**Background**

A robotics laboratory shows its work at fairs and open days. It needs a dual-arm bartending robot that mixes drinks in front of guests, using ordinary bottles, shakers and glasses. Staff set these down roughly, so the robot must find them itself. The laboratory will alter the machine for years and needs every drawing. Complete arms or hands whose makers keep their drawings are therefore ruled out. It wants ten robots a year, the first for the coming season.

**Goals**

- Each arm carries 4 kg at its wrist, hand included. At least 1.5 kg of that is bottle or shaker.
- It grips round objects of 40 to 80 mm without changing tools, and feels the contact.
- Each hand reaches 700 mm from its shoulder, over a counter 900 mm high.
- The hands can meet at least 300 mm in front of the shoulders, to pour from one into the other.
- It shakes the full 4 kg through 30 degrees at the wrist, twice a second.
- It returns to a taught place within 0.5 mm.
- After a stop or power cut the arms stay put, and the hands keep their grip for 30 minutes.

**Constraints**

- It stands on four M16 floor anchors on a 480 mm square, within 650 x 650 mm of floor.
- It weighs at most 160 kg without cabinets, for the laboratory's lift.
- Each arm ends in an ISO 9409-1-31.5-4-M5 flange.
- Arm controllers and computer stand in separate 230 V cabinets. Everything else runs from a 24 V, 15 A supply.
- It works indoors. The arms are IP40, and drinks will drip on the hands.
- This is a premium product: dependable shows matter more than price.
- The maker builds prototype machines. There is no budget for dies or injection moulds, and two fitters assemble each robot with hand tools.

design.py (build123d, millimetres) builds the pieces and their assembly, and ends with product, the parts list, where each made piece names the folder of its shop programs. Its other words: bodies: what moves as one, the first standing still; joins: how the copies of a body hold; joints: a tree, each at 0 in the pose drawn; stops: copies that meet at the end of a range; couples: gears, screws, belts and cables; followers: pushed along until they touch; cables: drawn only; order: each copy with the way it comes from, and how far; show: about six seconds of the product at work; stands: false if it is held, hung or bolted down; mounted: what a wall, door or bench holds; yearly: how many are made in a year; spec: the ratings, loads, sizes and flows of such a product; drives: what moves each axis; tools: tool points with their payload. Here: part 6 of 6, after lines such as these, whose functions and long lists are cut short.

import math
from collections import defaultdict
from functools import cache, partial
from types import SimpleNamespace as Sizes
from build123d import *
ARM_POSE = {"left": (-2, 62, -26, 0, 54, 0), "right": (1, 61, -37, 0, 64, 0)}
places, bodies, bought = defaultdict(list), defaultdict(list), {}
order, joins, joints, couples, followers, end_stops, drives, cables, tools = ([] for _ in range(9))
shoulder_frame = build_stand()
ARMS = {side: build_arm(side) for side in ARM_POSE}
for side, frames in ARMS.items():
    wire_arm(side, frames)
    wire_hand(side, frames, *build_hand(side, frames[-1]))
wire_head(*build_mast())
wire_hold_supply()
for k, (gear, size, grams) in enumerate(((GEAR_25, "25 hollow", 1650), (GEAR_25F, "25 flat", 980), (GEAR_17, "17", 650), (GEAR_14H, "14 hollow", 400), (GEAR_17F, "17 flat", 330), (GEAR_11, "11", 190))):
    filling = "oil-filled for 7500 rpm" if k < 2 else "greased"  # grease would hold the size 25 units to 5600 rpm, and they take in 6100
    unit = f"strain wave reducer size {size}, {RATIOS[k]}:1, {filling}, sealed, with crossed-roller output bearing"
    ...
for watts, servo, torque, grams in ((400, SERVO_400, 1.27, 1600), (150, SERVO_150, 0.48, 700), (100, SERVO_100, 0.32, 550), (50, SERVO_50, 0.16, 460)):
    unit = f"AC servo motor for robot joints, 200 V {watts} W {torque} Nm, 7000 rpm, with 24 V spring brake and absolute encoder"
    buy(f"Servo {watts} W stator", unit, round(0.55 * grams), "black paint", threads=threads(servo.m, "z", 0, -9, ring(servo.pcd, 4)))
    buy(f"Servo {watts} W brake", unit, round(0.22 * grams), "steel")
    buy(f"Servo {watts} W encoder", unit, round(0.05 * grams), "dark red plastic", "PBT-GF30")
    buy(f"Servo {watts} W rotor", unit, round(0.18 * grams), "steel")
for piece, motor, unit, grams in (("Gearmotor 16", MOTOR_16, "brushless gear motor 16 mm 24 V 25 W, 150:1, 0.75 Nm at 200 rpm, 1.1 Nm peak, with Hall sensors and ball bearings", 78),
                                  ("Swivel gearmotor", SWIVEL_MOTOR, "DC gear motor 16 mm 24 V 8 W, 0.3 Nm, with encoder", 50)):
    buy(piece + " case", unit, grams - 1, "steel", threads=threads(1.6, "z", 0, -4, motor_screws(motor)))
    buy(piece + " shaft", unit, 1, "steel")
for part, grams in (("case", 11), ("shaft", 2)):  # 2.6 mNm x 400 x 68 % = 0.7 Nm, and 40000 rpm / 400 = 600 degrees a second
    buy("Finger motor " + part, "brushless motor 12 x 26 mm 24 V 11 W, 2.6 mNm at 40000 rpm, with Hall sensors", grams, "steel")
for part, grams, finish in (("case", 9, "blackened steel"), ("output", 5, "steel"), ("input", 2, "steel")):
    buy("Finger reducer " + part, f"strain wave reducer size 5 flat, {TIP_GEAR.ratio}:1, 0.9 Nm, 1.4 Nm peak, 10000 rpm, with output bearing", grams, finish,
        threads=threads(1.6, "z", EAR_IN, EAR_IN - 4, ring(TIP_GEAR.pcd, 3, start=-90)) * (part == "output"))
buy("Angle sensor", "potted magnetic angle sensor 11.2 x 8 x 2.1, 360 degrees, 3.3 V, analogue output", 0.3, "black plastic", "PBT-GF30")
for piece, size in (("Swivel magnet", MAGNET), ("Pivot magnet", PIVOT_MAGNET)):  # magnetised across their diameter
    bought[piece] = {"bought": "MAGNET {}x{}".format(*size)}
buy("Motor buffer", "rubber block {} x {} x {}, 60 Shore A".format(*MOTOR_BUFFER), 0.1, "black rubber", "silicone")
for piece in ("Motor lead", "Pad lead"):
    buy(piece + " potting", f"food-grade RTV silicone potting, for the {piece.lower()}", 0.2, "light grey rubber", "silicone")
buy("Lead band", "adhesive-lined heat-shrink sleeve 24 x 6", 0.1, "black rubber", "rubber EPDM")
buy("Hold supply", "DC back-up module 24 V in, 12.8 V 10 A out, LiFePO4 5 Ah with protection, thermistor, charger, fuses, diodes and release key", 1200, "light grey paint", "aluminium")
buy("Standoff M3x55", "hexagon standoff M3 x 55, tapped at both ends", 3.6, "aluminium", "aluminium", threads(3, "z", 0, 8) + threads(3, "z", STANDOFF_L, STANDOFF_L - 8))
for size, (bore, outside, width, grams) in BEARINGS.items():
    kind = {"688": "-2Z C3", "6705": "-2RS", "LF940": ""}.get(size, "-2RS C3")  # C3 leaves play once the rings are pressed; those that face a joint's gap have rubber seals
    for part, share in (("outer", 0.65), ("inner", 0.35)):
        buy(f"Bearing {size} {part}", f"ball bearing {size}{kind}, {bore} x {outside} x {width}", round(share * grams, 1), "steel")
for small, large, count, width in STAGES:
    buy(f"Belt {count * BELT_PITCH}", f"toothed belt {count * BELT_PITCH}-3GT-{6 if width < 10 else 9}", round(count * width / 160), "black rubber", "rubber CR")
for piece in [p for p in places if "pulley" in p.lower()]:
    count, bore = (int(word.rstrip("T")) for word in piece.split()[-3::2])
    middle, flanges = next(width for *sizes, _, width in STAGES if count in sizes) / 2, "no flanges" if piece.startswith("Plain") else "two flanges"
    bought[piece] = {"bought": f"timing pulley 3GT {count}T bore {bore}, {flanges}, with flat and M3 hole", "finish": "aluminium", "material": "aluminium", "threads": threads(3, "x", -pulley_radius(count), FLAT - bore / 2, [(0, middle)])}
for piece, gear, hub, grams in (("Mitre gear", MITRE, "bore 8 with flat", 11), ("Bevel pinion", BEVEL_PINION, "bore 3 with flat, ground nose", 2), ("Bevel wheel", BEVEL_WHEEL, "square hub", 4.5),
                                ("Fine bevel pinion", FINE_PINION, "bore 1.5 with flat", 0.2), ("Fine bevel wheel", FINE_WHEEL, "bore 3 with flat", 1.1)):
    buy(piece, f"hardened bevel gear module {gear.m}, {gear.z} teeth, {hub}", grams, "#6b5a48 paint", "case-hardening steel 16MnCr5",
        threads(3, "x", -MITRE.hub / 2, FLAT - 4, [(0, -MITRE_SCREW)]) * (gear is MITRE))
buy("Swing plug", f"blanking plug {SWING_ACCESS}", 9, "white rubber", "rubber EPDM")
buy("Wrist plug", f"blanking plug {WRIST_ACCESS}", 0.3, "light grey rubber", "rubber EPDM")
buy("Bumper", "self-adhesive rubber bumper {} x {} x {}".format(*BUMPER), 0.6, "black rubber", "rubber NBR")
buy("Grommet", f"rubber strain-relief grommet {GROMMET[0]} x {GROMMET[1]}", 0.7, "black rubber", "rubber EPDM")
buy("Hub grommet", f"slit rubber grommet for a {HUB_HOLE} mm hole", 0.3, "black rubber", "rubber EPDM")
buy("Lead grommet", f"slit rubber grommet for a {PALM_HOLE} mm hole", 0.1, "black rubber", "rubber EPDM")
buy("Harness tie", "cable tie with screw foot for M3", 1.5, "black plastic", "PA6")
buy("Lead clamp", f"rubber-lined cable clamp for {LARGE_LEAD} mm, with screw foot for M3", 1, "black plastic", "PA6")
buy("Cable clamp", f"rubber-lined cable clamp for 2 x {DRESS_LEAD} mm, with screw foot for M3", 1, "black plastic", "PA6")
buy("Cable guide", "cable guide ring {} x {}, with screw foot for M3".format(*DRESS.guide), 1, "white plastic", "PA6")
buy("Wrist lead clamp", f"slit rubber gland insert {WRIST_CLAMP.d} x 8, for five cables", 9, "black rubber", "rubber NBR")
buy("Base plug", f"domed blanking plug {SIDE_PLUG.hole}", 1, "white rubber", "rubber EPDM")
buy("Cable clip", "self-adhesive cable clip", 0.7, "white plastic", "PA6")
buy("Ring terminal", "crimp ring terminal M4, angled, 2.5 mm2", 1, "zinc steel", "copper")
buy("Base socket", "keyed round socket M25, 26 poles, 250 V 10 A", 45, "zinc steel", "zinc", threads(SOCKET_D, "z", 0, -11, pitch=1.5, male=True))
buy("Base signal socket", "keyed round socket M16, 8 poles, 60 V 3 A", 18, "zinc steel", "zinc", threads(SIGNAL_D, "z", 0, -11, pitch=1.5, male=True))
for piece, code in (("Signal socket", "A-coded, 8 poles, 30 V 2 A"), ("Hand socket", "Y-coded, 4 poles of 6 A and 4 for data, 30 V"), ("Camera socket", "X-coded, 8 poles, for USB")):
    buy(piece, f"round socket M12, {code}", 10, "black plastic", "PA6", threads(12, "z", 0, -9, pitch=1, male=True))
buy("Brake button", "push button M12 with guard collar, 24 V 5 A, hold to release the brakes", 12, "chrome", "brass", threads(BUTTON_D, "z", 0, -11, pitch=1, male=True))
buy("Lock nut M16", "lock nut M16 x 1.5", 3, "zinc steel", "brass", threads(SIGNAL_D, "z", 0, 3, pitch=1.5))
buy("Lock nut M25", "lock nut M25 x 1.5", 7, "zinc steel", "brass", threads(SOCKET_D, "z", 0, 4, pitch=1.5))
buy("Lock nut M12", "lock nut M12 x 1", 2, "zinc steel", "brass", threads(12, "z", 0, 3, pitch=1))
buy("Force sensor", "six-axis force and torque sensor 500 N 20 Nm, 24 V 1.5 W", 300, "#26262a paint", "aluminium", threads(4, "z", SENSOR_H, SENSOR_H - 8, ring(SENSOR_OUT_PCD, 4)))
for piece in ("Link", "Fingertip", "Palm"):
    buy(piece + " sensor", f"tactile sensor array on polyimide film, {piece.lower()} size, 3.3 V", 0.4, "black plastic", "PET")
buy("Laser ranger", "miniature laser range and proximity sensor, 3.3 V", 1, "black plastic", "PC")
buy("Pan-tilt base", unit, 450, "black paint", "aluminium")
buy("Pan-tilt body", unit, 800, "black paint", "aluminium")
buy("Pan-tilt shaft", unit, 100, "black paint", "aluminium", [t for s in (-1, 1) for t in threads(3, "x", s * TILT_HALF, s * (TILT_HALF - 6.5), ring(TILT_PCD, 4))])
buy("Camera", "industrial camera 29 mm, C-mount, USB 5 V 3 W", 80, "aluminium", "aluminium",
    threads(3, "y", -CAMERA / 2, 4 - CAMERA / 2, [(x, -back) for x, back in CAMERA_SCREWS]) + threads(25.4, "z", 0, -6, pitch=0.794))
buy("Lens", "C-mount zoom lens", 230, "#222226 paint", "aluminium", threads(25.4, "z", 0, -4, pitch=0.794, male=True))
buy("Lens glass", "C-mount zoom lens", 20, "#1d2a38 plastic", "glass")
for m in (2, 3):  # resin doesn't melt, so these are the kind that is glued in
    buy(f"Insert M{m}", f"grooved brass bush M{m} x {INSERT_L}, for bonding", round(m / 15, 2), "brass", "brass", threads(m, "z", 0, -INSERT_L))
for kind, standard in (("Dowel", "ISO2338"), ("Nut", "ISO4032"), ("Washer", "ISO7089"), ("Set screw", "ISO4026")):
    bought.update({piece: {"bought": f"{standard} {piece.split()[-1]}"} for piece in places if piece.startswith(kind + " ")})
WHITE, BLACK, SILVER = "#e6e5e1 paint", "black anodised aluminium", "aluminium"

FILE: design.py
# The A356 castings are heat-treated to T6 before they are milled
MADE = {
    "Floor plate": ("mild steel S235", WHITE),
    "Column": ("mild steel S235", WHITE),
    "Column flange": ("mild steel S235", WHITE),
    "Gusset": ("mild steel S235", WHITE),
    "Shoulder frame": ("aluminium 6061-T6", WHITE),
    "Top plate": ("aluminium 6061-T6", SILVER),
    "Mast foot": ("aluminium 6061-T6", SILVER),
    "Mast side": ("aluminium 6061-T6", SILVER),
    "Mast head": ("aluminium 6061-T6", SILVER),
    "Camera yoke": ("aluminium 6061-T6", SILVER),
    "Camera bridge": ("aluminium 5052-H32", SILVER),
    "Base": ("aluminium A356", WHITE),
    "Base hatch": ("resin", WHITE),
    "Base sole": ("aluminium 5052-H32", SILVER),
    "Connector panel": ("aluminium 5052-H32", SILVER),
    "Base seal": ("felt", "black felt"),
    "Measurement board": ("FR4", "green plastic"),
    "Swing": ("aluminium A356", WHITE),
    "Swing cover": ("resin", WHITE),
    "Index plate": ("aluminium 5052-H32", WHITE),
    "Shoulder journal": ("steel C45", "blackened steel"),
    "Lower arm": ("aluminium A356", WHITE),
    "Lower arm cover": ("resin", WHITE),
    "Elbow journal": ("steel C45", "blackened steel"),
    "Elbow housing": ("aluminium A356", WHITE),
    "Elbow cap": ("resin", WHITE),
    "Extender": ("aluminium 6061-T6", WHITE),
    "Wrist fork": ("aluminium A356", WHITE),
    "Wrist cover": ("resin", WHITE),
    "Process hub": ("resin", WHITE),
    "Tilt housing": ("aluminium 6061-T6", WHITE),
    "Wrist journal": ("steel C45", "blackened steel"),
    "Cross shaft": ("steel C45", "blackened steel"),
    "Nose cap": ("aluminium 6061-T6", WHITE),
    "Tool flange": ("stainless steel 303", "stainless steel"),
    "Large motor plate": ("mild steel S235", "zinc steel"),
    "Small motor plate": ("aluminium 5052-H32", SILVER),
    "Sensor collar": ("aluminium 6061-T6", BLACK),
    "Hand adapter": ("aluminium 6061-T6", SILVER),
    "Hand foot": ("aluminium 6061-T6", BLACK),
    "Hand rib": ("aluminium 6061-T6", BLACK),
    "Hand board": ("FR4", "green plastic"),
    "Palm": ("aluminium 6061-T6", BLACK),
    "Thumb shell": ("resin", WHITE),
    "Back shell": ("resin", WHITE),
    "Swivel deck": ("aluminium 5052-H32", SILVER),
    "Swivel wheel": ("steel C45", "blackened steel"),
    "Swivel pinion": ("steel C45", "blackened steel"),
    "Finger root": ("aluminium 7075-T6", WHITE),
    "Finger link": ("aluminium 7075-T6", BLACK),
    "Link shell": ("resin", WHITE),
    "Fingertip fork": ("aluminium 7075-T6", WHITE),
    "Fingertip shell": ("resin", WHITE),
    "Pivot pin": ("stainless steel 420", "stainless steel"),
    "Link pad": ("silicone", "black rubber"),
    "Fingertip pad": ("silicone", "black rubber"),
    "Palm pad": ("silicone", "black rubber"),
    "Base stop dog": ("aluminium 7075-T6", BLACK),
    "Elbow stop dog": ("aluminium 7075-T6", BLACK),
    "Bearing housing": ("aluminium 7075-T6", SILVER),
    "Elbow motor plate": ("aluminium 5052-H32", SILVER),
    "Pinion bridge": ("phosphor bronze", "phosphor bronze"),
    "Gear case": ("aluminium 7075-T6", BLACK),
}


def move(seconds, **sides):
    values = {}
    for side, (*axes, grip) in sides.items():
        values.update({f"{side} axis {k + 1}": angle for k, angle in enumerate(axes)})
        values.update({f"{side} {finger} {bend} bend": round(grip * share) for finger in ("finger 1", "finger 2", "thumb") for bend, share in (("inner", 1), ("outer", -0.3))})
    return {"move": values, "seconds": seconds}


def look(step_, pan, tilt, swivel):
    step_["move"].update({"camera pan": pan, "camera tilt": tilt, **{f"{side} finger {k} swivel": s * swivel for side in ARM_POSE for k, s in ((1, -1), (2, 1))}})
    return step_


SHOW = [
    look(move(1.3, left=(-24, -22, 14, -30, -50, 30, -40), right=(22, -20, 22, 30, -55, -30, -45)), -20, 10, 90),
    look(move(0.6, left=(-24, -22, 14, -30, -50, 30, -22), right=(22, -20, 22, 30, -55, -30, -30)), -20, 10, 90),
    look(move(1.1, left=(14, 2, -14, 15, -35, 0, -22), right=(10, 6, -6, 10, -35, -10, -30)), 0, -5, 90),
    look(move(1.0, left=(14, 6, -16, 25, -35, -115, -22), right=(10, 8, -6, 10, -35, -10, -30)), 5, 5, 90),
    look(move(0.9, left=(-10, -15, 5, -10, -45, 10, -22), right=(-25, -15, 5, -40, -50, 60, -30)), 25, -20, 90),
    look(move(0.35, left=(-10, -15, 5, -10, -45, 10, -22), right=(-8, -10, 12, -10, -20, -40, -30)), 25, -10, 90),
    look(move(0.35, left=(-10, -15, 5, -10, -45, 10, -22), right=(-25, -15, 5, -40, -50, 60, -30)), 25, -20, 90),
    look(move(1.2, left=(0,) * 7, right=(0,) * 7), 0, 0, 0),
]

product = {
    "name": "Dual-arm bartending robot",
    "yearly": 10,
    "pieces": {**{name: {"folder": name.lower().replace(" ", "_"), "material": material, "finish": finish} for name, (material, finish) in MADE.items()}, **bought},
    "bodies": dict(bodies),
    "joins": joins,
    # The ranges are the arm's own, and its controller keeps them. Beyond them axes 1 and 4 end on their stop dogs, axes 2 and 3 on bumpers, and axis 5 on its stop pins.
    "joints": joints,
    "stops": end_stops,
    "couples": couples,
    "followers": followers,
    "drives": drives,
    "tools": tools,

    # Each arm's controller stands in a cabinet of its own, on 230 V with a 10 A breaker, and plugs in at the base's two sockets, which differ in size.
    #   200 V servo rail: six drivers in the cabinet, power socket, one orange cable to each motor (phases, earth and brake). Axes 1 and 2 take
    #   2.8 A and 8 A at peak in 0.75 mm2; the others at most 1.3 A and 4 A in 0.34 mm2. Each driver trips on its own motor's current.
    #   24 V brake rail, 2.5 A: the cabinet's brake output, in the same orange cables.
    #   24 V release rail, 2.5 A, fused in the cabinet and never cut: power socket, grey cable, the guarded button, and back to the brakes' pole.
    #   24 V signal rail, 0.5 A: signal socket, grey cable, measurement board; its 5 V and backup cell feed six encoders by the green cables.
    #   If the turn counts are lost, axes 1, 5 and 6 are jogged until their witness grooves lie in line, and axes 2, 3 and 4 on to their stops; the encoder gives
    #   the rest. A groove is read to 0.5 mm, which is 0.8 degrees on axis 5 and 1 on axis 6, where half a motor turn is 2.25 and 3.6.
    #   24 V user rail, 2 A: power socket, orange cable, the socket on the forearm's hub.
    #   Earth: power socket, green and yellow wire, the base's own stud, a second wire, the column's own stud. Each link that holds a motor
    #   is earthed through it: the motor's plate is screwed to a bare face, which also leads its heat into the casting. Past the forearm there is only 24 V.
    # The hands, sensors and head take a 24 V 15 A supply and their data at the seven coded sockets in the column's back. Each socket has its
    # own fuse at the supply; their leads go down inside the column, and through the floor plate into a floor duct.
    #   Each hand's motors, 24 V 5.2 A on paired poles, fused 6.3 A: black cable, inlet plug, hand board. Six three-phase drivers (1.5 and 0.8 A peak)
    #   and two H-bridges (0.64 A) drive them by black leads, which also carry their Hall sensors and encoders.
    #   Each hand's logic, 24 V 0.1 A, fused 1 A, and CAN: the same cable. The board's 3.3 V feeds the ranger, the swivels' angle sensors, and by flat
    #   leads the pads' films and the knuckles' angle sensors, so each finger's place is known at power-up.
    #   Each force sensor, 24 V 0.1 A, fused 1 A, the pan-tilt unit, 24 V 0.6 A with its own drivers, fused 2 A, and each camera, USB 5 V 0.6 A: one black cable.
    #   12.8 V hold rail, fused 5 A a hand: the hold supply's battery and diodes, and one black cable to the motors' and the logic's poles of each hand's
    #   socket. It gives nothing while they have 24 V; the same cables then charge it, with 0.3 A from the logic's poles.
    # One two-channel stop button cuts all thirty drives' rails: in both cabinets the servo and brake rails, so that the brakes close, and by a safety relay
    # the 24 V of the hands' motors and the pan-tilt unit. The fingers' gears run back, so at a stop or a power cut the hold rail takes over without a gap; the board
    # sees its rail fall, takes no more moves, and holds each finger where it is. A 2 kg grip asks 1 N m of the thumb, 0.7 A, and under 2 A of a hand:
    # both hands hold for 75 minutes, or until the release key is turned.
    "cables": cables,
    "order": order,
    "show": SHOW,
    "stands": False,
    "mounted": ["Floor plate-1"],
    # Mass: two arms of 21 kg, two hands of 1.2 kg, and an estimate of 100 kg for the stand, head and wrist fittings.
    # Volts and watts are the supply of hands and head; each arm's motors take 1.1 kW at 200 V from their cabinet
    # The IP number is the arms'; the fingers' knuckles are open
    "spec": {"grams": 144400, "volts": 24, "watts": 360, "ip": 40, "mates": [["Tool flange-1", "PCD 31.5"], ["Floor plate-1", "holes 480"]]},
}
